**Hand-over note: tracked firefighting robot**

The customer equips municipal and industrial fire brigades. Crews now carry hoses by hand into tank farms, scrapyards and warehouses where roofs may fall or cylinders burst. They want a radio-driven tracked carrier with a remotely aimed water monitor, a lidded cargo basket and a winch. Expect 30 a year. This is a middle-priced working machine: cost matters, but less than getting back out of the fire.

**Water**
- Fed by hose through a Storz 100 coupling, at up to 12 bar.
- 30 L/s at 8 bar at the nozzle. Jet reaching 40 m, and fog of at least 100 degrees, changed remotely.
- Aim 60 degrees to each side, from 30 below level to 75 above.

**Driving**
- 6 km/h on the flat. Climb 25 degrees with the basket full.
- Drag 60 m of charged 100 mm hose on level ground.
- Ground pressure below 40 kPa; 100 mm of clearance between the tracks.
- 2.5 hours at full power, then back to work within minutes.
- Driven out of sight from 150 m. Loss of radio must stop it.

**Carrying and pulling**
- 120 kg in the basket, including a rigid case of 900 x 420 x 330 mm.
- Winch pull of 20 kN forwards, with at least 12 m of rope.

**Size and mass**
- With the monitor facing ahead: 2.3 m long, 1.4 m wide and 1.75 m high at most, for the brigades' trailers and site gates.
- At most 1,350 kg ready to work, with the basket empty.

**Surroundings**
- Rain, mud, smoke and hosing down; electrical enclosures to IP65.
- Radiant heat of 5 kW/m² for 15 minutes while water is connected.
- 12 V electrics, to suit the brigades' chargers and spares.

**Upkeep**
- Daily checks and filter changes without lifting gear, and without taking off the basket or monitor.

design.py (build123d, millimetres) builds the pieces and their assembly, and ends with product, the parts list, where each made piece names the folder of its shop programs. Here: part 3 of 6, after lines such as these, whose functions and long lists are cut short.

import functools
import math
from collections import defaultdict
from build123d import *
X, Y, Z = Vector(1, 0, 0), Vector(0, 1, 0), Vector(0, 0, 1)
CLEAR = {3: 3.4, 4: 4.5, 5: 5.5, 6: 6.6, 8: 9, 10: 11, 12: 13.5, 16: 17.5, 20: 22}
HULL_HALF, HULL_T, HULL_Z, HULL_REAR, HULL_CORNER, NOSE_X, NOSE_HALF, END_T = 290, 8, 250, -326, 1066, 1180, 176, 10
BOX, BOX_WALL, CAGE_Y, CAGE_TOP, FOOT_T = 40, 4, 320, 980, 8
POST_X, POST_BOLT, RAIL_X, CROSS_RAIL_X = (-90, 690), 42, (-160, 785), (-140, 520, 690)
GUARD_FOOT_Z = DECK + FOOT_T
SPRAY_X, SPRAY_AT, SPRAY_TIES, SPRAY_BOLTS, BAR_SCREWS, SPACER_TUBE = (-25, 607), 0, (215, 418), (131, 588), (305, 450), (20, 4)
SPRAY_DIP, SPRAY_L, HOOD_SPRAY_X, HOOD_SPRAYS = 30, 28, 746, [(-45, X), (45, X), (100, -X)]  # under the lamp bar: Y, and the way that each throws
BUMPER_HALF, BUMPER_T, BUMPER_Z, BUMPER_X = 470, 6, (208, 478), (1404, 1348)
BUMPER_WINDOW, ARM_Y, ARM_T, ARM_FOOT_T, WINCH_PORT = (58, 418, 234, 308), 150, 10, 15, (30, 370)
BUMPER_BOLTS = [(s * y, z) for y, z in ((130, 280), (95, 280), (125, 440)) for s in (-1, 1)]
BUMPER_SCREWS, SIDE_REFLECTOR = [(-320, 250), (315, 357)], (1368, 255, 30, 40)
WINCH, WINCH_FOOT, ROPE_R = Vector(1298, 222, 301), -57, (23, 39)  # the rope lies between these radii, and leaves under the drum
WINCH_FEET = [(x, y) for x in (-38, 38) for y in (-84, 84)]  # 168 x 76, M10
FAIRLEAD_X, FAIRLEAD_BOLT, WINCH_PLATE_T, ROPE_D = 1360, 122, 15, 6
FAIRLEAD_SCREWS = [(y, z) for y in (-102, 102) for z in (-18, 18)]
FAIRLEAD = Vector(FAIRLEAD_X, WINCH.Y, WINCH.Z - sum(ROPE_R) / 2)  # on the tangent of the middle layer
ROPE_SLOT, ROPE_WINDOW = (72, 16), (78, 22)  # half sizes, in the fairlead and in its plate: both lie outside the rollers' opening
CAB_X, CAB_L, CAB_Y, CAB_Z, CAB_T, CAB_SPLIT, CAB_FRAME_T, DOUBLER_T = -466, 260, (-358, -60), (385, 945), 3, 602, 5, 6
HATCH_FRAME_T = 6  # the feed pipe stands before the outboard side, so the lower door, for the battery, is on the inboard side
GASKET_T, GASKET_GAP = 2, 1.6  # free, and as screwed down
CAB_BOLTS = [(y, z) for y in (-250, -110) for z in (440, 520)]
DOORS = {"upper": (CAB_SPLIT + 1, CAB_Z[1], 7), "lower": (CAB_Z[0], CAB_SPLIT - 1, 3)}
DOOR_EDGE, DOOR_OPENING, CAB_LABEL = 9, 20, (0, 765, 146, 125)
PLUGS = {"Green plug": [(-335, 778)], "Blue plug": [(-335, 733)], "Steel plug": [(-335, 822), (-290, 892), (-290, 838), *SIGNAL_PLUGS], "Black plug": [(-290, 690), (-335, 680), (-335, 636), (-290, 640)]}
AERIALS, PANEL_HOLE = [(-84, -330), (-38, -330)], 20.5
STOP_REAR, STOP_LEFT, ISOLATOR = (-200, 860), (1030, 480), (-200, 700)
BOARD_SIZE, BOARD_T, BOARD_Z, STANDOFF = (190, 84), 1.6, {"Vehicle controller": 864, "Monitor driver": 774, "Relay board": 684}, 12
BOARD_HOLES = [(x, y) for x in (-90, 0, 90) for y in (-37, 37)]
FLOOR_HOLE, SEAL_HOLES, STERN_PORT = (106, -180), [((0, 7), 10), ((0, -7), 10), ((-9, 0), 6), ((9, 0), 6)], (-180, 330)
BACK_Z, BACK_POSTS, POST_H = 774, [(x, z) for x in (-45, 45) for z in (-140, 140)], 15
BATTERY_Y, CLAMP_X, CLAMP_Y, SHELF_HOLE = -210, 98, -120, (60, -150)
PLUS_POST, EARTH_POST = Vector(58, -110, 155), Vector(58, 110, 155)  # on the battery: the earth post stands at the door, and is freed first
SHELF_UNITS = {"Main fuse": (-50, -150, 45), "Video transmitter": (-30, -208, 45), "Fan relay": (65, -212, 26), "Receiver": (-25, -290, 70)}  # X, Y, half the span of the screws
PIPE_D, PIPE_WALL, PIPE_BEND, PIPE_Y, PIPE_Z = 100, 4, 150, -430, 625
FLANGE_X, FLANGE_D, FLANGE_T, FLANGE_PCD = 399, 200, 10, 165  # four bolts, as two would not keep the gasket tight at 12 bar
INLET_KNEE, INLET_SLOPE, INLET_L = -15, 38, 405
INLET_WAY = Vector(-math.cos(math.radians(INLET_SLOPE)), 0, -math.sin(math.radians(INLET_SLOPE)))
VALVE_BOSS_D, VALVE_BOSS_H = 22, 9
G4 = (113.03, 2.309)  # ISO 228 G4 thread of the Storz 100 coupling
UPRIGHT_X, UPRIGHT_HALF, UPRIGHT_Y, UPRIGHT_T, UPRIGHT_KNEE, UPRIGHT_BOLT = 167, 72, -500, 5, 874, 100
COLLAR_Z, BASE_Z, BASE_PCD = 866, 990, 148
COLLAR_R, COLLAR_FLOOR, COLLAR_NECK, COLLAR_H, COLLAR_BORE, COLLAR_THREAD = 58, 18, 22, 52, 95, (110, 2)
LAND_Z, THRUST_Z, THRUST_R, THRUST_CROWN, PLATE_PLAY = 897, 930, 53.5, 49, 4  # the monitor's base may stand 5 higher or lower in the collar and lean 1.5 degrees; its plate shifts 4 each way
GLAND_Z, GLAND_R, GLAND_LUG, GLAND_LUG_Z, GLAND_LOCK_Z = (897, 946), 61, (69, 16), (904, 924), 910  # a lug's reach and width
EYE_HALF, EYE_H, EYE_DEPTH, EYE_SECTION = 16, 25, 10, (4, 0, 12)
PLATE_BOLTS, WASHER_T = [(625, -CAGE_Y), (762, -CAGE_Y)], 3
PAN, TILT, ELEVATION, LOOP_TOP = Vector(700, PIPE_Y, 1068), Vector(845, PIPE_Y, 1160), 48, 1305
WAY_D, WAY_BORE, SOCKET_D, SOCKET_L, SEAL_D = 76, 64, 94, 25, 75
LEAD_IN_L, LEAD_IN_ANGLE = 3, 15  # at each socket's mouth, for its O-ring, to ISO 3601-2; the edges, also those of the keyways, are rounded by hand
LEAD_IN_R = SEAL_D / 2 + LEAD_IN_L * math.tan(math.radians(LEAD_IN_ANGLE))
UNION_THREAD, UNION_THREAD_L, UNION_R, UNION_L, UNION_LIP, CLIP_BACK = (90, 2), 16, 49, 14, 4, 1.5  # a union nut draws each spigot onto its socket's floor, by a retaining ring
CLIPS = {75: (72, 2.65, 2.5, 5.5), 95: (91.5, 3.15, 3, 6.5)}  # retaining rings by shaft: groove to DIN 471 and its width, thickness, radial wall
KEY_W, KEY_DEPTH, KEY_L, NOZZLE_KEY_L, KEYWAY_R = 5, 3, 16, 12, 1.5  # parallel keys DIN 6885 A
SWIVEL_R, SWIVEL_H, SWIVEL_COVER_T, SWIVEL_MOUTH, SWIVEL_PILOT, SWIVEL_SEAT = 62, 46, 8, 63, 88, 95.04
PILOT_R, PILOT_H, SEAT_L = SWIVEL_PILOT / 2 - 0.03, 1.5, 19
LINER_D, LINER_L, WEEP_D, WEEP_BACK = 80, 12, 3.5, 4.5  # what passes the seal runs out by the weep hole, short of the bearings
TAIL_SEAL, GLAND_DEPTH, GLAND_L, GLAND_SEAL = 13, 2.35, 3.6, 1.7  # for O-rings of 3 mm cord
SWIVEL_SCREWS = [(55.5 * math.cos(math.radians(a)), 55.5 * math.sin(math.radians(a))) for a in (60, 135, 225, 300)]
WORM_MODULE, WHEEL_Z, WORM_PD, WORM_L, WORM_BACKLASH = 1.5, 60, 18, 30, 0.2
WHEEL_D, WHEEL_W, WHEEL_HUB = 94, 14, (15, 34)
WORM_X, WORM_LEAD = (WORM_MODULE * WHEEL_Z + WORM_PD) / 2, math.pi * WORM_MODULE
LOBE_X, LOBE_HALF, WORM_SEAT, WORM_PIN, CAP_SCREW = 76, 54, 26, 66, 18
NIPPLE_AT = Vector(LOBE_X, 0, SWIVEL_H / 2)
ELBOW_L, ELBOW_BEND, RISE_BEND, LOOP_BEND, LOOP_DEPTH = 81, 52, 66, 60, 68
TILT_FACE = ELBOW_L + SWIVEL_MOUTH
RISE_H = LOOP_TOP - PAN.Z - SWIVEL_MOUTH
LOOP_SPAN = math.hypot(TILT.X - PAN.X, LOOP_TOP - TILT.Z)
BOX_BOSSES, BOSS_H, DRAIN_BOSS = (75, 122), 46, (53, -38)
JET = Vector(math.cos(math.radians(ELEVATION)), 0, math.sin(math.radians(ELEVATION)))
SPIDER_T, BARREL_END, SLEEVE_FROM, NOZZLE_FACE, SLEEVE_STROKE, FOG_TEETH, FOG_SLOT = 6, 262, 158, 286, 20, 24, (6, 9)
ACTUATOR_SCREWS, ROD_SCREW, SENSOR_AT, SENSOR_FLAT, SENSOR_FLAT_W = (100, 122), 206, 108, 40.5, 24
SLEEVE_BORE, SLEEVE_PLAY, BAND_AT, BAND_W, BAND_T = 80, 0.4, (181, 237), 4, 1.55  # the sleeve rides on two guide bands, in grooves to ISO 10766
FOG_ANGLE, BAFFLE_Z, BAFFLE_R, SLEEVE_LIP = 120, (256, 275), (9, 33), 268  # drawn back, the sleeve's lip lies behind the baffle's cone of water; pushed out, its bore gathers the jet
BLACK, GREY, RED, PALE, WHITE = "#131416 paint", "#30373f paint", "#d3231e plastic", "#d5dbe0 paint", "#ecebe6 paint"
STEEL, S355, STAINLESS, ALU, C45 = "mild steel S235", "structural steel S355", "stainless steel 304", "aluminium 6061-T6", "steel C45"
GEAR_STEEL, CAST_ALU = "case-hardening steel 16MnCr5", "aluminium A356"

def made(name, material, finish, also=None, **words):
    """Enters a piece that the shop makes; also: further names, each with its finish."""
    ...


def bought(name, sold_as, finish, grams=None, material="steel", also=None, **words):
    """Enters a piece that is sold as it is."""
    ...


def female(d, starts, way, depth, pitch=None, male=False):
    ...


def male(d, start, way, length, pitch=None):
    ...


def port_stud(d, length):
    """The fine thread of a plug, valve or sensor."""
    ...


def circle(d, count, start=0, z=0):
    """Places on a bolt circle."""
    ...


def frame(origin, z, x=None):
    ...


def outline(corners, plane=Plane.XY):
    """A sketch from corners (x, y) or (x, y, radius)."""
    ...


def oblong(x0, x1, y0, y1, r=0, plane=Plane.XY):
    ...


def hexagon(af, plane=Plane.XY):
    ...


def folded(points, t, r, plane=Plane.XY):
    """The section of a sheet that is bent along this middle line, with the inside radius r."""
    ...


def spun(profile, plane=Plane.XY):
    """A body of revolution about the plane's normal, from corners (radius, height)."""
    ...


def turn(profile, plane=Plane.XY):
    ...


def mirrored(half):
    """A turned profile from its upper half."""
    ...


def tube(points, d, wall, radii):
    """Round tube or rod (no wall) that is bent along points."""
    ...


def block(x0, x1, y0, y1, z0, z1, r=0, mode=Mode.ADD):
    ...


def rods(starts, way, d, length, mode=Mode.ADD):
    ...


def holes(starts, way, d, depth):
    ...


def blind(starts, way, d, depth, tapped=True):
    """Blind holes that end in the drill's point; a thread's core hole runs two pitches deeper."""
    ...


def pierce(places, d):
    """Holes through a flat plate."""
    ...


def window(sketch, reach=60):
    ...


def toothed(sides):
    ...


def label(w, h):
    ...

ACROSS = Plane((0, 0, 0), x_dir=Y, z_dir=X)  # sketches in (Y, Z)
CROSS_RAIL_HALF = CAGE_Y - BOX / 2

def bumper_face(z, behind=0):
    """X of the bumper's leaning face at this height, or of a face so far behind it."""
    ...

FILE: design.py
def bumper_screws():
    return [Vector(bumper_face(z), y, z) for y, z in BUMPER_SCREWS]


BUMPER_FLOOR, BUMPER_ROOF, BUMPER_BACK = BUMPER_Z[0] + BUMPER_T, BUMPER_Z[1] - BUMPER_T, NOSE_X + ARM_FOOT_T
ARM_LEG, ARM_ARCH, FLANGE_HALF, WINCH_PLATE_Z = 1242, 378, 168, WINCH.Z + WINCH_FOOT - WINCH_PLATE_T
BUMPER_PLANE = Plane((BUMPER_X[0], 0, BUMPER_Z[0]), x_dir=Y, z_dir=(BUMPER_Z[1] - BUMPER_Z[0], 0, BUMPER_X[0] - BUMPER_X[1]))


@made("Bumper", STEEL, "#26241f paint")
def make_bumper():
    low, high, half = BUMPER_Z[0] + BUMPER_T / 2, BUMPER_Z[1] - BUMPER_T / 2, BUMPER_HALF - BUMPER_T
    with BuildPart() as bumper:
        extrude(folded([(BUMPER_BACK, low), (bumper_face(low, BUMPER_T / 2), low), (bumper_face(high, BUMPER_T / 2), high), (1285, high)], BUMPER_T, 8, Plane.XZ), half, both=True)
        for s in (-1, 1):
            window(outline([(NOSE_X, s * 260), (1240, s * 288), (1280, s * 288), (1280, s * 400), (1348, s * half), (NOSE_X, s * half)], Plane.XY.offset(low)), 5)  # clears the lugs at full take-up
            window(outline([(1280, s * 390), (1322, s * half), (1280, s * half)], Plane.XY.offset(high)), 5)
        window(oblong(*BUMPER_WINDOW[:2], *(z - BUMPER_Z[0] for z in BUMPER_WINDOW[2:]), 5, BUMPER_PLANE), BUMPER_T + 1)
        holes([(WINCH.X + x, WINCH.Y + y, BUMPER_Z[0]) for x, y in WINCH_FEET], Z, 28, BUMPER_T)  # a socket reaches the winch's bolts
        holes(bumper_screws(), -BUMPER_PLANE.z_dir, 5, BUMPER_T)
    return bumper.part


@made("Bumper end", STEEL, BLACK)
def make_bumper_end():
    with BuildPart() as end:
        extrude(outline([(1349, BUMPER_Z[0], 4), (BUMPER_X[0], BUMPER_Z[0], 10), (BUMPER_X[1], BUMPER_Z[1], 10), (1324, BUMPER_Z[1], 4), (1349, 350, 40)]), BUMPER_T)
    return end.part


@bought("Side reflector", "self-adhesive amber reflector 30 x 40", "#a8431c plastic", 2, "PVC")
def make_side_reflector():
    return label(*SIDE_REFLECTOR[2:])


@made("Bumper rib", STEEL, "#26241f paint")
def make_bumper_rib():
    with BuildPart() as rib:
        extrude(oblong(-7, 7, 14, 266, 3), BUMPER_T)
    return rib.part


@made("Bumper arm", STEEL, BLACK)
def make_bumper_arm():
    sole = WINCH_PLATE_Z + WINCH_PLATE_T
    with BuildPart() as arm:  # it stands on the winch plate, lies on the flange, and arches over the winch
        extrude(outline([(BUMPER_BACK, sole), (ARM_LEG, sole), (ARM_LEG, ARM_ARCH, 20), (bumper_face(ARM_ARCH, BUMPER_T), ARM_ARCH), (bumper_face(460, BUMPER_T), 460), (1332, BUMPER_ROOF),
                         (1275, BUMPER_ROOF), (BUMPER_BACK, 455)]), ARM_T)
    return arm.part


@made("Bumper flange", S355, BLACK)
def make_bumper_flange():
    with BuildPart() as flange:
        extrude(oblong(-FLANGE_HALF, FLANGE_HALF, BUMPER_Z[0], 466, 4), ARM_FOOT_T)
        pierce(BUMPER_BOLTS, 12)
        pierce([WINCH_PORT], 40)
    return flange.part


@made("Fairlead plate", STEEL, BLACK)
def make_fairlead_plate():
    w, h = ROPE_WINDOW
    with BuildPart() as plate:
        extrude(oblong(BUMPER_WINDOW[0] - 10, BUMPER_WINDOW[1] + 10, BUMPER_FLOOR, 345), END_T)
        window(oblong(FAIRLEAD.Y - w, FAIRLEAD.Y + w, FAIRLEAD.Z - h, FAIRLEAD.Z + h, 10))
        pierce([(FAIRLEAD.Y + y, FAIRLEAD.Z) for y in (-FAIRLEAD_BOLT, FAIRLEAD_BOLT)], 10)
        pierce([(FAIRLEAD.Y + y, FAIRLEAD.Z + z) for y, z in FAIRLEAD_SCREWS], 6)
    return plate.part


@made("Winch plate", S355, BLACK)
def make_winch_plate():
    front, left = FAIRLEAD_X - END_T, WINCH.Y + 102
    with BuildPart() as plate:  # takes the pull in its own plane to the whole width of the flange, and ends short of the track
        extrude(outline([(BUMPER_BACK, -FLANGE_HALF), (ARM_LEG + 12, -FLANGE_HALF, 10), (front, BUMPER_WINDOW[0] - 10), (front, left), (ARM_LEG, left, 10), (BUMPER_BACK, WINCH.Y, 20)]), WINCH_PLATE_T)
        pierce([WINCH + p for p in WINCH_FEET], CLEAR[10])
    return plate.part


WINCH_NAME = "winch 20 kN with motor 12 V 1.3 kW, planetary 166:1, with load brake, free-spool clutch, contactor and 14 m of rope"


@bought("Winch", WINCH_NAME, BLACK, 9000, threads=female(10, [(x, y, WINCH_FOOT) for x, y in WINCH_FEET], Z, 18))
def make_winch():
    with BuildPart() as winch:
        for s in (-1, 1):
            extrude(outline([(-47, WINCH_FOOT), (47, WINCH_FOOT), (50, 66, 22), (-50, 66, 22)], Plane.XZ.offset(s * 82)), 12, both=True)
        turn([(0, 94), (41, 94), (41, 215, 10), (0, 215)], Plane.XZ)  # motor
        turn([(0, -94), (49, -94), (49, -150, 8), (20, -150), (20, -172), (0, -172)], Plane.XZ)  # gearbox and clutch knob
        block(-35, 35, -205, -125, 38, 68, 5)  # contactor
        rods([(x, -70, 55) for x in (-28, 28)], Y, 8, 140)
        holes([(0, -90, 0)], Y, 40.1, 180)
        holes([(x, y, WINCH_FOOT) for x, y in WINCH_FEET], Z, 10, 18)
    return winch.part


@bought("Winch drum", WINCH_NAME, "#7d8188 paint", 4500)
def make_winch_drum():
    coils = [(42 - 2 * (k % 2), 63 - 3 * k) for k in range(21)]
    with BuildPart() as drum:
        turn(mirrored([(0, 89.5), (20, 89.5), (20, 69.5), (50, 69.5), (50, 63), *coils]), Plane.XZ)
    return drum.part


@bought("Fairlead", "roller fairlead, plated", "chrome", 1500)
def make_fairlead():
    w, h = ROPE_SLOT
    with BuildPart() as fairlead:
        extrude(oblong(-FAIRLEAD_BOLT - 16, FAIRLEAD_BOLT + 16, -33, 33, 12, ACROSS), 4)
        window(oblong(-w, w, -h, h, 6, ACROSS))
        for y in (-76, 76):
            rods([(34, y, -31)], Z, 20, 62)
            for z in (-33, 29):
                block(4, 42, y - 10, y + 10, z, z + 4)
        rods([(14, -76, z) for z in (-20, 20)], Y, 19, 152)
        holes([(0, y, 0) for y in (-FAIRLEAD_BOLT, FAIRLEAD_BOLT)], X, CLEAR[10], 4)
        holes([(0, *p) for p in FAIRLEAD_SCREWS], X, CLEAR[6], 4)
    return fairlead.part


@bought("Winch hook", "clevis hook 20 kN", "zinc steel", 300)
def make_winch_hook():
    with BuildPart() as hook:
        turn([(0, 0), (17, 0), (17, 8), (9, 26), (0, 26)], ACROSS)  # rope stop
        holes([(0, 0, 0)], X, ROPE_D + 0.2, 20)
        add(tube([(22, 0, 0), (42, 0, 0), (42, 70, 36), (42, 92, -8), (42, 56, -26)], 13, 0, [0, 9, 18, 16, 0]))
    return hook.part


# ---------------------------------------------------------------- cabinet: X is measured from its middle

CAB_HALF = CAB_L / 2


@made("Cabinet shell", STEEL, BLACK)
def make_cabinet_shell():
    x, y = CAB_HALF - CAB_T / 2, CAB_Y[1] - CAB_T / 2
    with BuildPart() as shell:
        extrude(folded([(CAB_T - CAB_HALF, y), (x, y), (x, CAB_Y[0])], CAB_T, 3, Plane.XY.offset(CAB_Z[0])), CAB_Z[1] - CAB_Z[0])
        holes([(CAB_HALF, *p) for places in PLUGS.values() for p in places], -X, PANEL_HOLE, CAB_T)
        holes([(CAB_HALF, *p) for p in CAB_BOLTS], -X, CLEAR[10], CAB_T)
        window(Plane.XZ.offset(-y) * door_opening("lower"), CAB_T)
    return shell.part


@made("Cabinet doubler", STEEL, BLACK)
def make_cabinet_doubler():
    with BuildPart() as doubler:  # spreads the load of the four bolts
        extrude(oblong(-280, -72, 410, CAB_SPLIT - 6, 6), DOUBLER_T)
        pierce(CAB_BOLTS, CLEAR[10])
    return doubler.part


@made("Cabinet rear wall", STEEL, BLACK)
def make_cabinet_rear_wall():
    with BuildPart() as wall:
        extrude(oblong(*CAB_Y, *CAB_Z), CAB_T)
        pierce([STOP_REAR, ISOLATOR], PANEL_HOLE)
    return wall.part


def cabinet_plate():
    x, y = CAB_HALF - CAB_T, CAB_Y[1] - CAB_T
    extrude(outline([(-x, CAB_Y[0]), (x, CAB_Y[0]), (x, y, 3), (-x, y)]), CAB_T)


@made("Cabinet floor", STEEL, BLACK)
def make_cabinet_floor():
    with BuildPart() as floor:
        cabinet_plate()
        pierce([(x, CLAMP_Y) for x in (-CLAMP_X, CLAMP_X)], CLEAR[6])
        pierce([FLOOR_HOLE], 32)
    return floor.part


@made("Cabinet shelf", STEEL, BLACK)
def make_cabinet_shelf():
    with BuildPart() as shelf:
        cabinet_plate()
        pierce([SHELF_HOLE], 60)
        pierce([(x + dx, y) for x, y, half in SHELF_UNITS.values() for dx in (-half, half)], CLEAR[5])
    return shelf.part


@made("Cabinet roof", STEEL, BLACK)
def make_cabinet_roof():
    with BuildPart() as roof:
        cabinet_plate()
        pierce(AERIALS, PANEL_HOLE)
    return roof.part


def door_screws(which):
    z0, z1, rows = DOORS[which]
    return [((CAB_HALF - DOOR_EDGE) * (i / 2 - 1), z0 + DOOR_EDGE + (z1 - z0 - 2 * DOOR_EDGE) * j / (rows - 1)) for i in range(5) for j in range(rows) if i in (0, 4) or j in (0, rows - 1)]


def door_opening(which):
    z0, z1, _ = DOORS[which]
    return oblong(DOOR_OPENING - CAB_HALF, CAB_HALF - DOOR_OPENING, z0 + DOOR_OPENING - 2, z1 - DOOR_OPENING + 2, 4)


@made("Door frame", STEEL, BLACK)
def make_door_frame():
    with BuildPart() as border:
        extrude(oblong(-CAB_HALF, CAB_HALF, *CAB_Z, 4), CAB_FRAME_T)
        window(door_opening("upper"))
        pierce(door_screws("upper"), 5)
    return border.part


def door(which, t, opening=False, hole=CLEAR[5]):
    with BuildPart() as plate:
        extrude(oblong(-CAB_HALF, CAB_HALF, *DOORS[which][:2], 4), t)
        pierce(door_screws(which), hole)
        if opening:
            window(door_opening(which))
    return plate.part


@made("Hatch frame", STEEL, BLACK)
def make_hatch_frame():
    return door("lower", HATCH_FRAME_T, True, 5)


@made("Upper door", STEEL, BLACK)
def make_upper_door():
    return door("upper", CAB_T)


@made("Lower door", STEEL, BLACK)
def make_lower_door():
    return door("lower", CAB_T)


@made("Upper gasket", "rubber EPDM", "black rubber")
def make_upper_gasket():
    return door("upper", GASKET_T, True)


@made("Lower gasket", "rubber EPDM", "black rubber")
def make_lower_gasket():
    return door("lower", GASKET_T, True)


@made("Cabinet type plate", "aluminium 5052-H32", "#eceded paint")
def make_cabinet_type_plate():
    return label(*CAB_LABEL[2:])


@made("Plate post", STEEL, BLACK)
def make_plate_post():
    with BuildPart() as post:
        rods([(0, 0, 0)], Z, 16, POST_H)
        blind([Z * POST_H], -Z, 5, 9)
    return post.part


@made("Back plate", "aluminium 5052-H32", "aluminium")
def make_back_plate():
    with BuildPart() as plate:
        extrude(oblong(-104, 104, -150, 150, 5), CAB_T)
        pierce(BACK_POSTS, CLEAR[5])
        pierce([(x, y + z - BACK_Z) for z in BOARD_Z.values() for x, y in BOARD_HOLES], 4.2)
    return plate.part


def board():
    with BuildPart() as bare:
        extrude(oblong(-BOARD_SIZE[0] / 2, BOARD_SIZE[0] / 2, -BOARD_SIZE[1] / 2, BOARD_SIZE[1] / 2), BOARD_T)
        pierce(BOARD_HOLES, 3.2)
    return bare.part


@made("Vehicle controller", "FR4", "green plastic")
def make_vehicle_controller():
    return board()


@made("Monitor driver", "FR4", "green plastic")
def make_monitor_driver():
    return board()


@made("Relay board", "FR4", "green plastic")
def make_relay_board():
    return board()


@bought("Battery", "AGM lead-acid battery 12 V 74 Ah with central vent, case LB3, foot B13", "#202226 plastic", 18000, "PP")
def make_battery():
    with BuildPart() as battery:
        block(-87.5, 87.5, -139, 139, 0, 10.5)
        block(-82.5, 82.5, -139, 139, 10.5, 155, 6)
        block(-82.5, 30, -139, 139, 155, 175, 6)
        for s in (-1, 1):
            block(s * 82.5, s * 88, CLAMP_Y - BATTERY_Y - 6, CLAMP_Y - BATTERY_Y + 6, 0, 10.5, mode=Mode.SUBTRACT)
        rods([PLUS_POST, EARTH_POST], Z, 18, 19)
    return battery.part


@bought("Terminal cover", "insulating cover for a positive battery terminal", "#b02020 rubber", 20, "rubber EPDM")
def make_terminal_cover():
    with BuildPart() as cover:
        block(-16, 16, -16, 30, 0, 22, 6)
        holes([(0, 0, 0)], Z, 17.6, 19)
        block(-5.5, 5.5, 0, 30, 0, 16.5, mode=Mode.SUBTRACT)  # for the two leads
        block(0, 16, -3.5, 3.5, 0, 14.5, mode=Mode.SUBTRACT)
    return cover.part


@bought("Battery clamp", "battery hold-down clamp B13", "zinc steel", 60)
def make_battery_clamp():
    with BuildPart() as clamp:
        block(-10.5, 10, -25, 25, 0, 17)
        block(-15.3, -10.5, -25, 25, 10.5, 17)
        block(-15.3, -10.5, -5.9, 5.9, 1, 10.5)
        pierce([(0, 0)], CLEAR[6])
    return clamp.part


def boxed(length, width, height, half):
    """A sealed box with two lugs."""
    with BuildPart() as unit:
        block(-length / 2, length / 2, -width / 2, width / 2, 0, height, 6)
        block(-half - 8, half + 8, -12, 12, 0, 5, 4)
        pierce([(-half, 0), (half, 0)], CLEAR[5])
    return unit.part


@bought("Receiver", "radio receiver 2.4 GHz with CAN and two stop contacts, 12 V 4 W", "#d9a514 plastic", 450, "PC")
def make_receiver():
    return boxed(120, 90, 42, SHELF_UNITS["Receiver"][2])


@bought("Main fuse", "fuse holder with 250 A winch fuse, 50 A main fuse and 25 A fan fuse", "#b02020 plastic", 200, "PA6")
def make_main_fuse():
    return boxed(70, 46, 32, SHELF_UNITS["Main fuse"][2])


@bought("Video transmitter", "video transmitter 5.8 GHz with coaxial input and camera supply, 12 V 6 W", "aluminium", 180, "aluminium")
def make_video_transmitter():
    return boxed(70, 46, 26, SHELF_UNITS["Video transmitter"][2])


@bought("Fan relay", "sealed power relay 12 V 70 A", "#1a1b1e plastic", 60, "PA6")
def make_fan_relay():
    return boxed(34, 32, 32, SHELF_UNITS["Fan relay"][2])


PANEL_THREAD = male(20, (0, 0, 0), -Z, 14, 1.5)


def panel_part(head, behind=14):
    """A part on an M20 x 1.5 neck, from the corners of its head."""
    with BuildPart() as part:
        turn([(0, -behind), (9, -behind), (9, -14.5), (10, -14), (10, 0), *head] if behind > 14 else [(0, -14), (10, -14), (10, 0), *head])
    return part.part


@bought("Steel plug", "keyed circular plug and socket M20, IP67, 25 A", "stainless steel", 70, also={"Green plug": "#2f9e55 plastic", "Blue plug": "#3f7fd0 plastic", "Black plug": "#1a1b1e plastic"}, threads=PANEL_THREAD)
def make_plug():
    return panel_part([(14, 0), (14, 4), (11, 4), (11, 10), (14, 10), (14, 26), (11, 28), (11, 48), (6, 62), (0, 62)])


@bought("Aerial", "rod aerial 2.4 and 5.8 GHz, M20 foot", "#1a1b1e plastic", 120, "PC", threads=PANEL_THREAD)
def make_aerial():
    return panel_part([(15, 0), (15, 10), (10, 24), (8, 60), (7, 420, 6), (0, 420)])


@bought("Stop button", "emergency stop button, two break contacts, 6 A, IP67", "#d01818 plastic", 80, "PA6", threads=PANEL_THREAD)
def make_stop_button():
    return panel_part([(24, 0), (24, 3), (13, 5), (13, 20), (20, 20), (20, 32, 8), (0, 34)], 22)


@bought("Isolator", "battery isolator switch 12 V 250 A", "#b02020 plastic", 220, "PA6", threads=PANEL_THREAD)
def make_isolator():
    return panel_part([(30, 0), (30, 18, 4), (20, 18), (20, 40, 6), (0, 40)], 40)


@bought("Panel nut", "lock nut M20 x 1.5, flat", "zinc steel", 10, threads=female(20, [(0, 0, 0)], Z, 5, 1.5))
def make_panel_nut():
    with BuildPart() as nut:
        extrude(hexagon(25), 5)
        pierce([(0, 0)], 20)
    return nut.part


# ---------------------------------------------------------------- feed pipe: Y is measured from its plane

INLET_BEND = Vector(INLET_KNEE, 0, PIPE_Z)
INLET_END = INLET_BEND + INLET_WAY * INLET_L
INLET_PATH = [Vector(FLANGE_X - 5, 0, PIPE_Z), INLET_BEND, INLET_END]
RISER_PATH = [Vector(FLANGE_X + 5, 0, PIPE_Z), Vector(PAN.X, 0, PIPE_Z), Vector(PAN.X, 0, COLLAR_Z + 10)]
SPRAY_WAY, DRAIN_WAY = INLET_WAY.cross(Y) * -1, Vector(math.cos(math.radians(30)), 0, -math.sin(math.radians(30)))
SPRAY_PORT = INLET_BEND + INLET_WAY * 70 + SPRAY_WAY * PIPE_D / 2
DRAIN_PORT = Vector(PAN.X - PIPE_BEND, 0, PIPE_Z + PIPE_BEND) + DRAIN_WAY * (PIPE_BEND + PIPE_D / 2)


def feed_pipe(path, port, way):
    with BuildPart() as pipe:
        add(tube(path, PIPE_D, PIPE_WALL, PIPE_BEND))
        holes([port], -way, VALVE_BOSS_D, PIPE_WALL + 3)
    return pipe.part


@made("Inlet pipe", STAINLESS, "stainless steel")
def make_inlet_pipe():
    return feed_pipe(INLET_PATH, SPRAY_PORT, SPRAY_WAY)


@made("Riser", STAINLESS, "stainless steel")
def make_riser():
    return feed_pipe(RISER_PATH, DRAIN_PORT, DRAIN_WAY)


@made("Valve boss", STAINLESS, "stainless steel")
def make_valve_boss():
    r = VALVE_BOSS_D / 2 - 0.1
    with BuildPart() as boss:
        turn([(0, -PIPE_WALL), (r, -PIPE_WALL), (r, VALVE_BOSS_H - 1), (r - 1, VALVE_BOSS_H), (0, VALVE_BOSS_H)])
        pierce([(0, 0)], 10)
    return boss.part


def flange_ring(t, bore):
    with BuildPart() as ring:
        rods([(0, 0, 0)], Z, FLANGE_D, t)
        pierce([(0, 0)], bore)
        pierce(circle(FLANGE_PCD, 4), CLEAR[12])
    return ring.part


@made("Pipe flange", STAINLESS, "stainless steel")
def make_pipe_flange():
    return flange_ring(FLANGE_T, PIPE_D + 0.4)


@made("Flange gasket", "rubber EPDM", "black rubber")
def make_flange_gasket():
    return flange_ring(GASKET_T, PIPE_D - 2 * PIPE_WALL)


@made("Inlet nipple", STAINLESS, "stainless steel", threads=male(G4[0], Z * 58, -Z, 24, G4[1]))
def make_inlet_nipple():
    with BuildPart() as nipple:
        turn([(50.2, -10), (55, -10), (G4[0] / 2, -8), (G4[0] / 2, 56), (54.5, 58), (46, 58), (46, 0), (50.2, 0)])
    return nipple.part


@bought("Storz coupling", "Storz 100 fixed coupling, lugs 115, female G4", "aluminium", 1100, "aluminium", threads=female(G4[0], [Z * 36], Z, 22, G4[1]))
def make_storz_coupling():
    with BuildPart() as coupling:
        turn([(G4[0] / 2, 36), (63, 36), (66, 60), (77, 64, 3), (77, 78), (74, 80), (74, 86), (77, 88), (77, 100, 3), (64, 100), (64, 86), (55, 86), (55, 100), (45, 100), (45, 58), (G4[0] / 2, 58)])
        for s in (-1, 1):
            block(s * 57.5, s * 70, -16, 16, 95, 118, 2)
    return coupling.part


@bought("Small valve", "ball valve DN6, M10 x 1 with sealing ring", "brass", 110, "brass", threads=port_stud(10, 10))
def make_small_valve():
    with BuildPart() as valve:
        turn([(3, -10), (5, -10), (5, 0), (9, 0), (9, 14), (13, 16), (13, 42), (8, 44), (8, 58), (3, 58)])
        rods([(0, 0, 24)], Z, 10, 10)  # the ball, shut
        rods([(0, 10, 29)], Y, 9, 12)
        block(-16, 16, 20, 24, 24, 34)
    return valve.part


@bought("Spray nozzle", "flat spray nozzle, 60 degree fan, 5 litres a minute, with push-in hose ports, on an M10 stud", "brass", 50, "brass", threads=male(10, (0, 0, 0), -Z, 12))
def make_spray_nozzle():
    with BuildPart() as spray:  # it hangs on its stud, and throws along X and downward onto a hood; ports without a hose are plugged
        turn([(0, -12), (5, -12), (5, 0), (9, 0), (9, 24), (6, SPRAY_L), (2.5, SPRAY_L), (2.5, 7), (0, 7)])
        holes([(0, -9, 10)], Y, 4, 18)
        holes([Z * 15], X.rotate(Axis.Y, -SPRAY_DIP), 1.8, 12)
    return spray.part


@made("Riser collar", STAINLESS, WHITE, threads=male(COLLAR_THREAD[0], Z * COLLAR_H, -Z, COLLAR_H - COLLAR_NECK - 3, COLLAR_THREAD[1]))
def make_riser_collar():
    neck, bore = COLLAR_THREAD[0] / 2, COLLAR_BORE / 2
    with BuildPart() as collar:
        turn([(50.2, 0), (COLLAR_R - 1, 0), (COLLAR_R, 1), (COLLAR_R, COLLAR_NECK), (neck, COLLAR_NECK), (neck, COLLAR_H - 1.5), (neck - 1.5, COLLAR_H), (bore + 1, COLLAR_H), (bore, COLLAR_H - 3),
              (bore, COLLAR_FLOOR), (44, COLLAR_FLOOR), (44, 10), (50.2, 10)])
    return collar.part


def thrust_cone(r):
    """The corner at this radius of the seat between thrust ring and gland nut. The seat is square to the line from the land's middle, so the base can lean in it."""
    return r, THRUST_Z + 3 + (THRUST_R - r) * 4 / 3


def gland_blank():
    (low, top), bore, (reach, _), (z0, z1) = GLAND_Z, COLLAR_THREAD[0] / 2, GLAND_LUG, GLAND_LUG_Z
    return spun([(bore, low), (GLAND_R - 1, low), (GLAND_R, low + 1), (GLAND_R, z0), (reach, z0), (reach, z1), (GLAND_R, z1), (GLAND_R, top - 10), (COLLAR_R + 1, top - 8), (COLLAR_R + 1, top - 0.5), (COLLAR_R + 0.5, top),
                 (49.75, top), thrust_cone(49.75), thrust_cone(THRUST_R), (bore, thrust_cone(THRUST_R)[1])])


def gland_plan():
    """The nut from above, with its four lugs drawn overlong."""
    with BuildSketch() as plan:
        Circle(GLAND_R)
        with PolarLocations(GLAND_R, 4):
            Rectangle(40, GLAND_LUG[1])
        fillet(plan.vertices().filter_by(lambda v: Vector(v).length < GLAND_R + 1), 7)
    return plan.face()


EYE_X = math.sqrt(54.5 ** 2 - EYE_HALF ** 2)


@made("Gland nut", ALU, WHITE, threads=female(COLLAR_THREAD[0], [Z * GLAND_Z[0]], Z, 32, COLLAR_THREAD[1]))
def make_gland_nut():
    plan = gland_plan()
    with BuildPart() as nut:  # run down onto the thrust ring when all else is bolted; it holds the 8.5 kN with which 12 bar part base and riser
        add(gland_blank())
        extrude(plan, GLAND_Z[1] + 1, dir=Z, mode=Mode.INTERSECT)
        holes([(GLAND_LUG[0], 0, GLAND_LOCK_Z)], -X, 6, 16)
        blind([(EYE_X, y, GLAND_Z[1]) for y in (-EYE_HALF, EYE_HALF)], -Z, EYE_SECTION[0] + 0.2, EYE_DEPTH, tapped=False)
    return nut.part


@bought("Gland lock screw", "set screw M6 x 14 with nylon tip, stainless", "stainless steel", 2, STAINLESS, threads=male(6, (0, 0, 0), -Z, 12))
def make_gland_lock_screw():
    with BuildPart() as screw:
        turn([(0, 0), (3, 0), (3, -12), (2, -12), (2, -14), (0, -14)])
        extrude(hexagon(3), -3.5, mode=Mode.SUBTRACT)
    return screw.part


@made("Thrust ring", "acetal (POM)", "#17181a plastic")
def make_thrust_ring():
    bore, (_, top) = COLLAR_BORE / 2, thrust_cone(THRUST_CROWN)
    with BuildPart() as ring:
        turn([(bore, THRUST_Z), (THRUST_R, THRUST_Z), thrust_cone(THRUST_R), thrust_cone(THRUST_CROWN), (bore, top)])
    return ring.part


EYE_PATH = [(-EYE_HALF, -EYE_DEPTH, 0), (-EYE_HALF, EYE_H, 0), (EYE_HALF, EYE_H, 0), (EYE_HALF, -EYE_DEPTH, 0)]


@made("Collar eye", STAINLESS, "stainless steel")
def make_collar_eye():
    with BuildPart() as eye:
        add(tube(EYE_PATH, *EYE_SECTION))
    return eye.part

@bought("Pipe tie", "cable tie 4.8 x 530", "#e6e6e0 plastic", 4, "PA6", flexible=True)
def make_pipe_tie():
    with BuildPart() as tie:  # round the riser and the post behind it
        for more, mode in ((1.2, Mode.ADD), (0, Mode.SUBTRACT)):
            with BuildSketch() as loop:
                Circle(PIPE_D / 2 + more)
                with Locations((POST_X[1] - PAN.X, -CAGE_Y - PIPE_Y)):
                    RectangleRounded(BOX + 2 * more, BOX + 2 * more, 1.5 * BOX_WALL + more)
                make_hull()
            extrude(loop.sketch, 2.4, both=True, mode=mode)
    return tie.part


@made("Upright cheek", STEEL, BLACK)
def make_upright_cheek():
    face, top = UPRIGHT_Y + UPRIGHT_T, CAGE_TOP - BOX - UPRIGHT_T
    with BuildPart() as cheek:
        extrude(outline([(face, 520), (-360, 520, 10), (-356, GUARD_FOOT_Z), (-302, GUARD_FOOT_Z), (-302, top, 10), (-440, top), (face, UPRIGHT_KNEE - 8)]), UPRIGHT_T)
        pierce([(PIPE_Y, PIPE_Z)], PIPE_D + 0.4)
    return cheek.part


@made("Upright cover", STEEL, BLACK)
def make_upright_cover():
    y, top, wide = UPRIGHT_Y + UPRIGHT_T / 2, CAGE_TOP - BOX - UPRIGHT_T / 2, UPRIGHT_HALF + 54
    with BuildPart() as cover:
        extrude(folded([(y, 515), (y, UPRIGHT_KNEE), (-447, top), (-400, top)], UPRIGHT_T, 6, ACROSS), UPRIGHT_HALF + 6, both=True)
        extrude(outline([(-wide, 515, 6), (wide, 515, 6), (wide, 715, 10), (UPRIGHT_HALF + 6, 780), (-UPRIGHT_HALF - 6, 780), (-wide, 715, 10)], Plane.XZ.offset(-UPRIGHT_Y)), -UPRIGHT_T)
        holes([(SPRAY_BOLTS[0] - UPRIGHT_X, PIPE_Y + 6, CAGE_TOP - BOX)], -Z, CLEAR[8], UPRIGHT_T)
    return cover.part


@made("Upright foot", STEEL, BLACK)
def make_upright_foot():
    with BuildPart() as foot:
        extrude(oblong(-UPRIGHT_BOLT - 16, UPRIGHT_BOLT + 16, -27, 24, 8), FOOT_T)
        pierce([(-UPRIGHT_BOLT, 0), (UPRIGHT_BOLT, 0)], CLEAR[10])
    return foot.part


@made("Side bar", "aluminium 6063-T6", "aluminium")
def make_side_bar():
    along = lambda places, out: [Z * (x - SPRAY_X[0]) + out * BOX / 2 for x in places]
    with BuildPart() as bar:
        extrude(oblong(-BOX / 2, BOX / 2, -BOX / 2, BOX / 2, 2), SPRAY_X[1] - SPRAY_X[0])
        for at, d in zip(along(SPRAY_BOLTS, Y), (8, 10)):
            holes([at], -Y, CLEAR[d], BOX)
        holes(along(SPRAY_TIES, X), -X, CLEAR[10], BOX)
        blind(along([SPRAY_AT], -Y), Y, 10, 15)
        blind(along(BAR_SCREWS, Y), -Y, 8, 15)
    return bar.part


SIDE_BAR_Y = PIPE_Y + 6
BAR_BOLT = (SPRAY_BOLTS[1], SIDE_BAR_Y)
TIE_L = -CAGE_Y - SIDE_BAR_Y - BOX_WALL  # to the rail's far wall, so that the bolts don't crush it


@made("Bar spacer", STEEL, BLACK)
def make_bar_spacer():
    with BuildPart() as spacer:
        add(tube([(0, 0, 0), (0, 0, TIE_L)], *SPACER_TUBE, 0))
    return spacer.part


@made("Rail sleeve", STEEL, BLACK)
def make_rail_sleeve():
    with BuildPart() as sleeve:
        add(tube([(0, 0, 0), (0, 0, BOX - BOX_WALL)], *SPACER_TUBE, 0))
    return sleeve.part


@made("Monitor plate", STEEL, BLACK)
def make_monitor_plate():
    with BuildPart() as plate:
        extrude(outline([(570, -CROSS_RAIL_HALF, 6), (570, -455, 10), (650, PIPE_Y - 92, 40), (PAN.X + 92, PIPE_Y - 92, 85), (PAN.X + 92, -CROSS_RAIL_HALF, 6)]), BASE_Z - CAGE_TOP)
        pierce([PAN], 109)
        pierce([PAN + p for p in circle(BASE_PCD, 6, 15)], 10)
        pierce(PLATE_BOLTS + [BAR_BOLT], 10 + 2 * PLATE_PLAY)
    return plate.part


@bought("Large washer", "large washer, 11 x 34 x 3, ISO 7094", "zinc steel")
def make_large_washer():
    with BuildPart() as washer:
        turn([(5.5, 0), (17, 0), (17, WASHER_T), (5.5, WASHER_T)])
    return washer.part


@bought("Square washer", "square washer DIN 436, 11 x 30 x 3", "blackened steel")
def make_square_washer():
    with BuildPart() as washer:
        block(-15, 15, -15, 15, 0, WASHER_T, 1)
        pierce([(0, 0)], CLEAR[10])
    return washer.part


# ---------------------------------------------------------------- monitor

PAN_AT = frame(PAN, Z, Y)
TILT_AT = frame(TILT - Y * TILT_FACE, Y, Z)
RISE_AT = frame(PAN + Z * SWIVEL_MOUTH, -X, -Y)
LOOP_TOP_AT = Vector(PAN.X, PIPE_Y - TILT_FACE, LOOP_TOP)
LOOP_AT = frame(LOOP_TOP_AT, (TILT_AT.position - LOOP_TOP_AT).cross(Y), TILT_AT.position - LOOP_TOP_AT)
ELBOW_AT = frame(TILT, JET.cross(Y), JET)
NOZZLE_AT = frame(TILT, JET, Y)
SEAL_R = SEAL_D / 2 - 0.05
GROOVE_R = SEAL_R - GLAND_DEPTH  # O-ring 70 x 3
BASE_TOP, SPIGOT_END = PAN.Z - BASE_Z, SWIVEL_MOUTH + SOCKET_L
KEY_FLOOR, SWIVEL_KEYS = SEAL_D / 2 - KEY_DEPTH, (sum(WHEEL_HUB) / 2, SWIVEL_MOUTH + 0.5 + KEY_L / 2)


def spigot_nose(r, end, way):
    """The corners of a spigot's end. Its O-ring is laid in the socket first, beyond the keyways, and the nose then enters it."""
    nose = r - GLAND_DEPTH
    return [(nose - 0.7, end), (nose, end + way * 1.2), (nose, end + way * GLAND_L), (r - 0.3, end + way * GLAND_L), (r, end + way * (GLAND_L + 0.3))]


def groove(r, floor, z0, z1):
    """The corners of a groove in a round of the radius r."""
    return [(r, z0), (floor, z0), (floor, z1), (r, z1)]


def clip_groove(shaft, r, wall, way):
    """The rising corners of a retaining ring's groove, which reaches this way from one wall."""
    d, width, *_ = CLIPS[shaft]
    return groove(r, d / 2, *sorted((wall, wall + way * width)))


def key_place(out, z):
    """The middle of a key's seat in a spigot."""
    return frame(out * KEY_FLOOR + Z * z, out, Z)


def key_seats(places, length):
    extrude([oblong(-length / 2, length / 2, -KEY_W / 2, KEY_W / 2, KEY_W / 2, Plane(place)) for place in places], KEY_W, mode=Mode.SUBTRACT)


@made("Monitor base", ALU, "#1b1c1c paint")
def make_monitor_base():
    land, thrust, neck, seat = LAND_Z - BASE_Z, THRUST_Z - BASE_Z, CAGE_TOP - BASE_Z, LINER_D / 2
    r, tail = COLLAR_BORE / 2 - 0.15, land - 7
    with BuildPart() as base:  # only the short land with the O-ring meets the collar's bore; the waist above it lets the base lean
        turn([(36, tail), (r - 0.7, tail), (r, tail + 2), *groove(r, COLLAR_BORE / 2 - GLAND_DEPTH, land - 2, land + 2), *groove(r, r - 2, land + 5, thrust - 6.5), *clip_groove(COLLAR_BORE, r, thrust - CLIPS[COLLAR_BORE][2], 1),
              (r, neck), (54, neck), (54, 0), (87, 0), (88, 1), (88, 48), (86, 50), (SWIVEL_R, 50), (SWIVEL_R, BASE_TOP), (PILOT_R, BASE_TOP), (PILOT_R, BASE_TOP + PILOT_H),
              (seat + 0.5, BASE_TOP + PILOT_H), (seat, BASE_TOP), (seat, BASE_TOP - SEAT_L), (31, BASE_TOP - SEAT_L), (31, 0), (36, -40)])
        holes([(0, SWIVEL_R, BASE_TOP - WEEP_BACK)], -Y, WEEP_D, SWIVEL_R - SEAL_R)
        holes(circle(BASE_PCD, 6, 15), Z, CLEAR[10], 50)
        blind([(-y, x, BASE_TOP) for x, y in SWIVEL_SCREWS], -Z, 6, 14)
    return base.part


@made("Seal liner", "stainless steel 316", "stainless steel")
def make_seal_liner():
    bore, r = SEAL_D / 2, LINER_D / 2 - 0.04
    with BuildPart() as liner:  # the turning seal runs in it; the epoxy that beds it seals it and insulates it from the aluminium
        turn([(bore, 0), (r - 0.5, 0), (r, 0.5), (r, LINER_L), (bore + 0.8, LINER_L), (bore, LINER_L - 2)])
    return liner.part


def swivel_outline():
    with BuildSketch() as plan:
        Circle(SWIVEL_R)
        add(outline([(0, -LOBE_HALF), (LOBE_X, -LOBE_HALF, 2), (LOBE_X, LOBE_HALF, 2), (0, LOBE_HALF)]))
        fillet(plan.vertices().filter_by(lambda v: 20 < v.X < 40), 7.5)
    return plan.face()


@made("Tilt housing", ALU, PALE, also={"Pan housing": "#23231f paint"})
def make_swivel_housing():
    plan = swivel_outline()
    with BuildPart() as housing:
        extrude(plan, SWIVEL_H, dir=Z)
        pierce([(0, 0)], SWIVEL_PILOT)
        holes([Z * SWIVEL_H], -Z, SWIVEL_SEAT, SWIVEL_H - 2.01)
        pierce(SWIVEL_SCREWS, CLEAR[6])
        holes([(WORM_X, -LOBE_HALF, SWIVEL_H / 2)], Y, WORM_SEAT, 2 * LOBE_HALF)
        for s in (-1, 1):
            blind([(WORM_X, s * LOBE_HALF, SWIVEL_H / 2 + z) for z in (-CAP_SCREW, CAP_SCREW)], Y * -s, 4, 9)
        holes([NIPPLE_AT], -X, 6, LOBE_X - WORM_X)
    return housing.part


@bought("Grease nipple", "grease nipple DIN 71412 M6, stainless", "stainless steel", 4, STAINLESS, threads=male(6, (0, 0, 0), -Z, 5.5))
def make_grease_nipple():
    with BuildPart() as nipple:  # feeds the worm's mesh
        extrude(hexagon(7), 3)
        turn([(0, -5.5), (3, -5.5), (3, 3), (2.2, 4), (2.2, 6), (3.25, 7.5), (2, 10), (0, 10)])
    return nipple.part


def swivel_blank():
    tail, seat = 0.5 - SEAT_L, 37.505
    return spun([(30, tail), (36.5, tail), (SEAL_R, tail + 1.5), *groove(SEAL_R, GROOVE_R, -TAIL_SEAL - 2, 2 - TAIL_SEAL), (SEAL_R, 1), (seat, 2), (seat, 12), (40, 12), (40, WHEEL_HUB[0]), (seat, WHEEL_HUB[0]),
                 (seat, 44), (SEAL_R, 45), *clip_groove(SEAL_D, SEAL_R, SWIVEL_MOUTH - CLIP_BACK, -1), *spigot_nose(SEAL_R, SPIGOT_END, -1)[::-1], (30, SPIGOT_END)])


@made("Swivel tube", "phosphor bronze", "bronze")
def make_swivel_tube():
    with BuildPart() as swivel:
        add(swivel_blank())
        key_seats([key_place(out, z) for out in (X, -X) for z in SWIVEL_KEYS], KEY_L)
    return swivel.part


UNION_SEAT = -CLIP_BACK - CLIPS[SEAL_D][2]


@made("Union nut", ALU, PALE, also={"Nozzle nut": "#17181a paint"}, threads=female(UNION_THREAD[0], [Z * UNION_L], -Z, UNION_L, UNION_THREAD[1]))
def make_union_nut():
    back, bore = UNION_SEAT - UNION_LIP, UNION_THREAD[0] / 2
    with BuildPart() as nut:  # heights are measured from the socket's mouth
        turn([(37.8, back), (UNION_R - 1.5, back), (UNION_R, back + 1.5), (UNION_R, UNION_L - 1), (UNION_R - 1, UNION_L), (bore, UNION_L), (bore, UNION_SEAT), (37.8, UNION_SEAT)])
        for p in circle(2, 4, 45):  # for a pin spanner
            holes([p * UNION_R + Z * (UNION_SEAT + 3)], -p, 4.2, UNION_R - bore + 1)
    return nut.part


@made("Swivel cover", ALU, PALE)
def make_swivel_cover():
    top = SWIVEL_H + SWIVEL_COVER_T
    with BuildPart() as cover:
        turn([(37.8, SWIVEL_H), (44.5, SWIVEL_H), (44.5, 44.1), (47, 44.1), (47.47, 44.6), (47.47, SWIVEL_H), (SWIVEL_R, SWIVEL_H), (SWIVEL_R, top - 1), (SWIVEL_R - 1, top), (37.8, top)])
        pierce(SWIVEL_SCREWS, CLEAR[6])
    return cover.part


WORM_ROOT, WORM_TIP = WORM_PD / 2 - 1.25 * WORM_MODULE, WORM_PD / 2 + WORM_MODULE
WORM_BEARING, WORM_JOURNAL = LOBE_HALF - 10, 5.004  # where a bearing's seat begins, and its radius, k5


def worm_gap(r):
    """Width of the worm's groove at this radius."""
    return WORM_LEAD / 2 + WORM_BACKLASH / 2 + 2 * (r - WORM_PD / 2) * math.tan(math.radians(20))


def worm_blank():
    return spun(mirrored([(0, WORM_PIN + 8), (4.45, WORM_PIN + 8), (4.97, WORM_PIN + 7.5), (4.97, LOBE_HALF - 1), (WORM_JOURNAL, LOBE_HALF - 2), (WORM_JOURNAL, WORM_BEARING), (7, WORM_BEARING), (7, WORM_L / 2), (WORM_TIP, WORM_L / 2)]))


@made("Worm", "stainless steel 420", "stainless steel")
def make_worm():
    over = WORM_TIP + 0.3
    groove = outline([(WORM_ROOT, -worm_gap(WORM_ROOT) / 2), (over, -worm_gap(over) / 2), (over, worm_gap(over) / 2), (WORM_ROOT, worm_gap(WORM_ROOT) / 2)], Plane.XZ)
    one_turn = Solid.sweep(groove, Wire([Edge.make_helix(WORM_LEAD, WORM_LEAD, WORM_PD / 2)]), is_frenet=True)
    with BuildPart() as worm:
        add(worm_blank().rotate(Axis.Z, 70))
        for k in range(-4, 4):
            add(one_turn.moved(Pos(0, 0, k * WORM_LEAD)), mode=Mode.SUBTRACT, clean=False)
        holes([(-6, 0, s * WORM_PIN) for s in (-1, 1)], X, 3, 12)
    return worm.part


def wheel_gap(height):
    """The gap between two teeth, so far from the wheel's middle plane: the envelope of the worm's thread as the two roll together."""
    pitch_r, sides = WORM_MODULE * WHEEL_Z / 2, []
    deepest, least = math.sqrt((WORM_TIP + WORM_MODULE / 2) ** 2 - height ** 2), WORM_X - WHEEL_D / 2 - 0.2
    for side in (-1, 1):
        points = []
        for u in (deepest + (least - deepest) * k / 3 for k in range(4)):
            r = math.hypot(u, height)
            along = side * (WORM_LEAD - worm_gap(r) + WORM_BACKLASH) / 2 + WORM_LEAD * math.atan2(height, u) / math.tau
            slope = -side * math.tan(math.radians(20)) * u / r - WORM_LEAD * height / (math.tau * r ** 2)
            off = (u - WORM_PD / 2) / slope
            points.append(Vector(WORM_X - u, -off, SWIVEL_H / 2 + height).rotate(Axis.Z, math.degrees((along + off) / pitch_r)))
        sides.append(points[::side])
    return toothed(sides).outer_wire()


@bought("Worm wheel", "throated worm wheel CuSn12, module 1.5, 60 teeth, for a single right-hand worm of 18; bored 75 H7 with two keyways", "bronze", material="phosphor bronze")
def make_worm_wheel():
    (low, high), bore, half, mid = WHEEL_HUB, SEAL_D / 2 + 0.02, WHEEL_W / 2, SWIVEL_H / 2
    gap, keyway = Solid.make_loft([wheel_gap((half + 0.1) * k / 2) for k in range(-2, 3)]), KEY_FLOOR + KEY_W + 0.2
    with BuildPart() as wheel:  # its flanks wrap the worm and touch it along lines: 280 MPa at 50 Nm and 400 at 100 Nm, by DIN 3996
        turn([(bore, low), (42, low), (42, mid - half), (WHEEL_D / 2, mid - half), (WHEEL_D / 2, mid + half), (42, mid + half), (42, high - 1.5), (40.5, high), (bore, high)])
        with Locations((0, 0, mid)):
            Torus(WORM_X, WORM_PD / 2 - WORM_MODULE, mode=Mode.SUBTRACT)
        block(-keyway, keyway, -KEY_W / 2, KEY_W / 2, low, high, mode=Mode.SUBTRACT)
        add([gap.rotate(Axis.Z, 360 * (k + 0.5) / WHEEL_Z) for k in range(WHEEL_Z)], mode=Mode.SUBTRACT, clean=False)
    return wheel.part


@made("Worm cap", ALU, PALE)
def make_worm_cap():
    with BuildPart() as cap:
        turn([(5.2, 0), (10.5, 0), (10.5, -1.9), (12.6, -1.9), (12.97, -1.5), (12.97, 0), (22.5, 0), (22.5, 3.5), (22, 4), (5.2, 4)])
        pierce([(0, -CAP_SCREW), (0, CAP_SCREW)], CLEAR[4])
    return cap.part


@made("Override knob", "acetal (POM)", "#17181a plastic")
def make_override_knob():
    with BuildPart() as knob:
        turn([(5, LOBE_HALF + 6), (10, LOBE_HALF + 6), (10, 72), (15, 75), (15, 84), (13, 86), (5, 86)])
        holes([(-11, 0, WORM_PIN)], X, 3, 22)
    return knob.part


GEARMOTOR = "planetary gear motor 12 V 5 A, 17:1, 2.2 Nm at 180 rpm, 4.4 Nm peak, with multi-turn absolute encoder (SSI on RS-422, 5 V, 4096 turns, counts without supply), IP67"


@bought("Gearmotor", GEARMOTOR, PALE, 850)
def make_gearmotor():
    with BuildPart() as motor:
        turn([(10.5, -1.9), (12.97, -1.9), (12.97, 0), (22.5, 0), (22.5, 4), (14, 4), (14, 34), (27, 38), (28, 60), (28, 81), (27, 82), (0, 82), (0, 34), (12.1, 34), (12.1, 27.9), (10.5, 27.9)])
        holes([(0, y, 0) for y in (-CAP_SCREW, CAP_SCREW)], Z, CLEAR[4], 4)
    return motor.part


@bought("Angle encoder", GEARMOTOR, PALE, 90, "aluminium")
def make_angle_encoder():
    with BuildPart() as encoder:  # 1020 turns to one of the swivel; it follows the override knob too
        turn([(0, 82), (27, 82), (28, 83), (28, 106, 8), (0, 106)])
    return encoder.part


@bought("Gearmotor shaft", GEARMOTOR, "steel", 60)
def make_gearmotor_shaft():
    with BuildPart() as shaft:  # hollow, slotted for the worm's cross pin
        turn([(5.02, 4), (10.4, 4), (10.4, 28), (12, 28), (12, 33.9), (0, 33.9), (0, 21), (5.02, 21)])
        block(-12, 12, -1.55, 1.55, 0, 15, mode=Mode.SUBTRACT)
    return shaft.part


# The three bends lie in their parting plane, XY. An end is a plane on the axis that looks out of the bend.
SOCKET = [(0, 0), (SOCKET_D / 2, 0), (SOCKET_D / 2, -SOCKET_L), (WAY_D / 2 - 1, -SOCKET_L - 8), (0, -SOCKET_L - 8)]
SEAT_FLANGE = [(0, PILOT_H), (PILOT_R, PILOT_H), (PILOT_R, 0), (SWIVEL_R, 0), (SWIVEL_R, -12), (48, -13.5), (46, -24), (34, -30), (0, -30)]
RISE_PATH = [(0, 0, 0), (0, RISE_H, 0), (TILT_FACE, RISE_H, 0)]
LOOP_PATH = [(0, 0, 0), (0, -LOOP_DEPTH, 0), (LOOP_SPAN, -LOOP_DEPTH, 0), (LOOP_SPAN, 0, 0)]
ELBOW_PATH = [(0, -ELBOW_L, 0), (0, 0, 0), (ELBOW_L, 0, 0)]


def end_plane(path, which):
    end, before = (Vector(path[k]) for k in ((0, 1), (-1, -2))[which])
    return Plane(end, x_dir=Z, z_dir=end - before)


def rising_body():
    bosses = [spun([(0, 0), (11, 0), (9, BOSS_H), (0, BOSS_H)], Plane((x, RISE_H, 0), z_dir=Y)) for x in BOX_BOSSES]
    return tube(RISE_PATH, WAY_D, 0, RISE_BEND).fuse(spun(SOCKET, end_plane(RISE_PATH, 0)), *bosses)


def loop_body():
    boss = spun([(0, 0), (19, 0), (17, DRAIN_BOSS[0]), (0, DRAIN_BOSS[0])], Plane((LOOP_SPAN, DRAIN_BOSS[1], 0), z_dir=X))
    return tube(LOOP_PATH, WAY_D, 0, LOOP_BEND).fuse(spun(SEAT_FLANGE, end_plane(LOOP_PATH, 1)), boss)


def elbow_body():
    return tube(ELBOW_PATH, WAY_D, 0, ELBOW_BEND).fuse(*(spun(SOCKET, end_plane(ELBOW_PATH, k)) for k in (0, 1)))


def keyway(side, plane=Plane.XY):
    """A keyway of a socket, seen from its mouth."""
    return oblong(-KEY_W / 2, KEY_W / 2, side * KEY_FLOOR, side * (KEY_FLOOR + KEY_W + KEYWAY_R), KEYWAY_R, plane)


def socket(end, sides=(1, -1), key=KEY_L):
    """The bore for a spigot, the lead-in for its O-ring, the ways for its keys, and the threaded neck for its union nut."""
    r, neck = UNION_THREAD[0] / 2, UNION_THREAD_L + 2 * UNION_THREAD[1]
    holes([end.origin], -end.z_dir, SEAL_D, SOCKET_L - 0.01)
    add(spun([(0, 0), (LEAD_IN_R, 0), (SEAL_D / 2, -LEAD_IN_L), (0, -LEAD_IN_L)], end), mode=Mode.SUBTRACT)
    extrude([keyway(side, end) for side in sides], key + 1, dir=-end.z_dir, mode=Mode.SUBTRACT)
    add(spun([(r - 1.5, 0), (r, -1.5), (r, -neck), (SOCKET_D, -neck), (SOCKET_D, 0)], end), mode=Mode.SUBTRACT)


def socket_thread(path, which):
    end = end_plane(path, which)
    return male(UNION_THREAD[0], end.origin, -end.z_dir, UNION_THREAD_L, UNION_THREAD[1])


@made("Rising bend", CAST_ALU, PALE, threads=socket_thread(RISE_PATH, 0))
def make_rising_bend():
    with BuildPart() as bend:
        add(rising_body())
        add(tube(RISE_PATH, WAY_BORE, 0, RISE_BEND), mode=Mode.SUBTRACT)
        socket(end_plane(RISE_PATH, 0))
        blind([(x, RISE_H + BOSS_H, 0) for x in BOX_BOSSES], -Y, 5, 8)
    return bend.part


def flange_screws():
    return [(LOOP_AT.inverse() * TILT_AT * Pos(*p)).position for p in SWIVEL_SCREWS]


def loop_weep():
    """The mouth of the weep hole under the flange, and the way in."""
    plane = Plane(LOOP_AT.inverse() * TILT_AT)
    return plane.from_local_coords((-SWIVEL_R, 0, -WEEP_BACK)), plane.x_dir


@made("Loop bend", CAST_ALU, PALE)
def make_loop_bend():
    weep, inward = loop_weep()
    with BuildPart() as bend:
        add(loop_body())
        add(tube(LOOP_PATH, WAY_BORE, 0, LOOP_BEND), mode=Mode.SUBTRACT)
        holes([(LOOP_SPAN, PILOT_H, 0)], -Y, LINER_D, SEAT_L + PILOT_H - 0.01)
        holes([weep], inward, WEEP_D, SWIVEL_R - SEAL_R)
        holes(flange_screws(), -Y, 6, 14)
        holes([(LOOP_SPAN + DRAIN_BOSS[0], DRAIN_BOSS[1], 0)], -X, 12, 32)
    return bend.part


@made("Outlet elbow", CAST_ALU, PALE, threads=socket_thread(ELBOW_PATH, 0) + socket_thread(ELBOW_PATH, 1))
def make_outlet_elbow():
    with BuildPart() as elbow:
        add(elbow_body())
        add(tube(ELBOW_PATH, WAY_BORE, 0, ELBOW_BEND), mode=Mode.SUBTRACT)
        socket(end_plane(ELBOW_PATH, 0))
        socket(end_plane(ELBOW_PATH, 1), [1], NOZZLE_KEY_L)
    return elbow.part


@bought("Drain cap", "automatic drain valve M12 x 1.5 with sealing ring", "#17181a plastic", 40, "brass", threads=port_stud(12, 14))
def make_drain_cap():
    with BuildPart() as cap:
        turn([(0, -14), (6, -14), (6, 0), (14, 0), (14, 9, 3), (0, 9)])
    return cap.part


@bought("Junction box", "junction box IP67 with six keyed sockets and a screen between power and signals", "#dccfb4 paint", 180, "aluminium")
def make_junction_box():
    with BuildPart() as box:
        extrude(outline([(-30, 0), (30, 0), (23, 32, 4), (-23, 32, 4)], Plane.XZ), 48, both=True)
        for y in (-1, 1):
            holes([(0, y * (BOX_BOSSES[1] - BOX_BOSSES[0]) / 2, 0)], Z, CLEAR[5], 32)
            holes([(0, y * (BOX_BOSSES[1] - BOX_BOSSES[0]) / 2, 32)], -Z, 10, 7.99)
    return box.part


SPIDER_Z, NOZZLE_KEY = ELBOW_L - SOCKET_L, key_place(-X, ELBOW_L - 0.5 - NOZZLE_KEY_L / 2)


@made("Nozzle barrel", ALU, "#17181a paint")
def make_nozzle_barrel():
    tail, shoulder, r = SPIDER_Z + SPIDER_T, ELBOW_L - UNION_SEAT + UNION_LIP + 1, (SLEEVE_BORE - SLEEVE_PLAY) / 2
    rear, front = (groove(r, SLEEVE_BORE / 2 - BAND_T, z, z + BAND_W) for z in BAND_AT)
    with BuildPart() as barrel:
        turn([(29, tail), *spigot_nose(SEAL_R, tail, 1), *clip_groove(SEAL_D, SEAL_R, ELBOW_L + CLIP_BACK, 1), (SEAL_R, shoulder), (42, shoulder), (42, 135), (40.96, 135), (40.96, 156),
              (r, 157), *rear, *groove(r, 37.6, 228, 232), *front, (r, BARREL_END - 1.5), (39, BARREL_END), (29, BARREL_END)])
        key_seats([NOZZLE_KEY], NOZZLE_KEY_L)
        blind([(0, 42, z) for z in ACTUATOR_SCREWS], -Y, 5, 8)
        block(-20, 20, -45, -SENSOR_FLAT, SENSOR_AT - SENSOR_FLAT_W / 2, SENSOR_AT + SENSOR_FLAT_W / 2, mode=Mode.SUBTRACT)  # for the sensor's sealing ring
        holes([(0, -SENSOR_FLAT, SENSOR_AT)], Y, 10, 14)
    return barrel.part


@bought("Guide band", "slit guide band of filled PTFE, 4 x 1.55, for a bore of 80", "#6b5a45 plastic", 4, "PTFE", flexible=True)
def make_guide_band():
    r = SLEEVE_BORE / 2
    with BuildPart() as band:  # its friction is 0.1, and the sleeve would lock at 0.4
        turn([(r - BAND_T, 0.05), (r - 0.03, 0.05), (r - 0.03, BAND_W - 0.05), (r - BAND_T, BAND_W - 0.05)])
        block(0, r, -1, 1, 0, BAND_W, mode=Mode.SUBTRACT)
    return band.part


@made("Nozzle ring", ALU, "#e4e6e8 paint")
def make_nozzle_ring():
    with BuildPart() as ring:
        turn([(41.5, 135), (45, 135), (46, 136), *groove(46, 43.5, 138, 141), (46, 156), (45, 157), (41, 157), (41, 135.5)])
    return ring.part


def sleeve_blank():
    return spun([(41, SLEEVE_FROM), (48, SLEEVE_FROM), (50, SLEEVE_FROM + 2), (54, 190), (54, 218), (68, 240), (73, 250), (73, 274), (69, NOZZLE_FACE), (56, NOZZLE_FACE), (54, 274), (SLEEVE_BORE / 2, SLEEVE_LIP), (SLEEVE_BORE / 2, SLEEVE_FROM + 2)])


@made("Nozzle sleeve", ALU, "#17181a paint")
def make_nozzle_sleeve():
    with BuildPart() as sleeve:
        add(sleeve_blank())
        with Locations((0, 0, NOZZLE_FACE)), PolarLocations(62, FOG_TEETH):
            Box(36, FOG_SLOT[0], 2 * FOG_SLOT[1], mode=Mode.SUBTRACT)
        blind([(0, 54, ROD_SCREW)], -Y, 5, 8)
    return sleeve.part


@made("Spider", STAINLESS, "stainless steel")
def make_spider():
    with BuildPart() as spider:  # holds the baffle against 3.2 kN at 12 bar
        with BuildSketch():
            Circle(37.2)
            Circle(30, mode=Mode.SUBTRACT)
            Circle(12)
            with PolarLocations(20, 4):
                Rectangle(24, 10)
            Circle(5.25, mode=Mode.SUBTRACT)
        extrude(amount=SPIDER_T)
    return spider.part
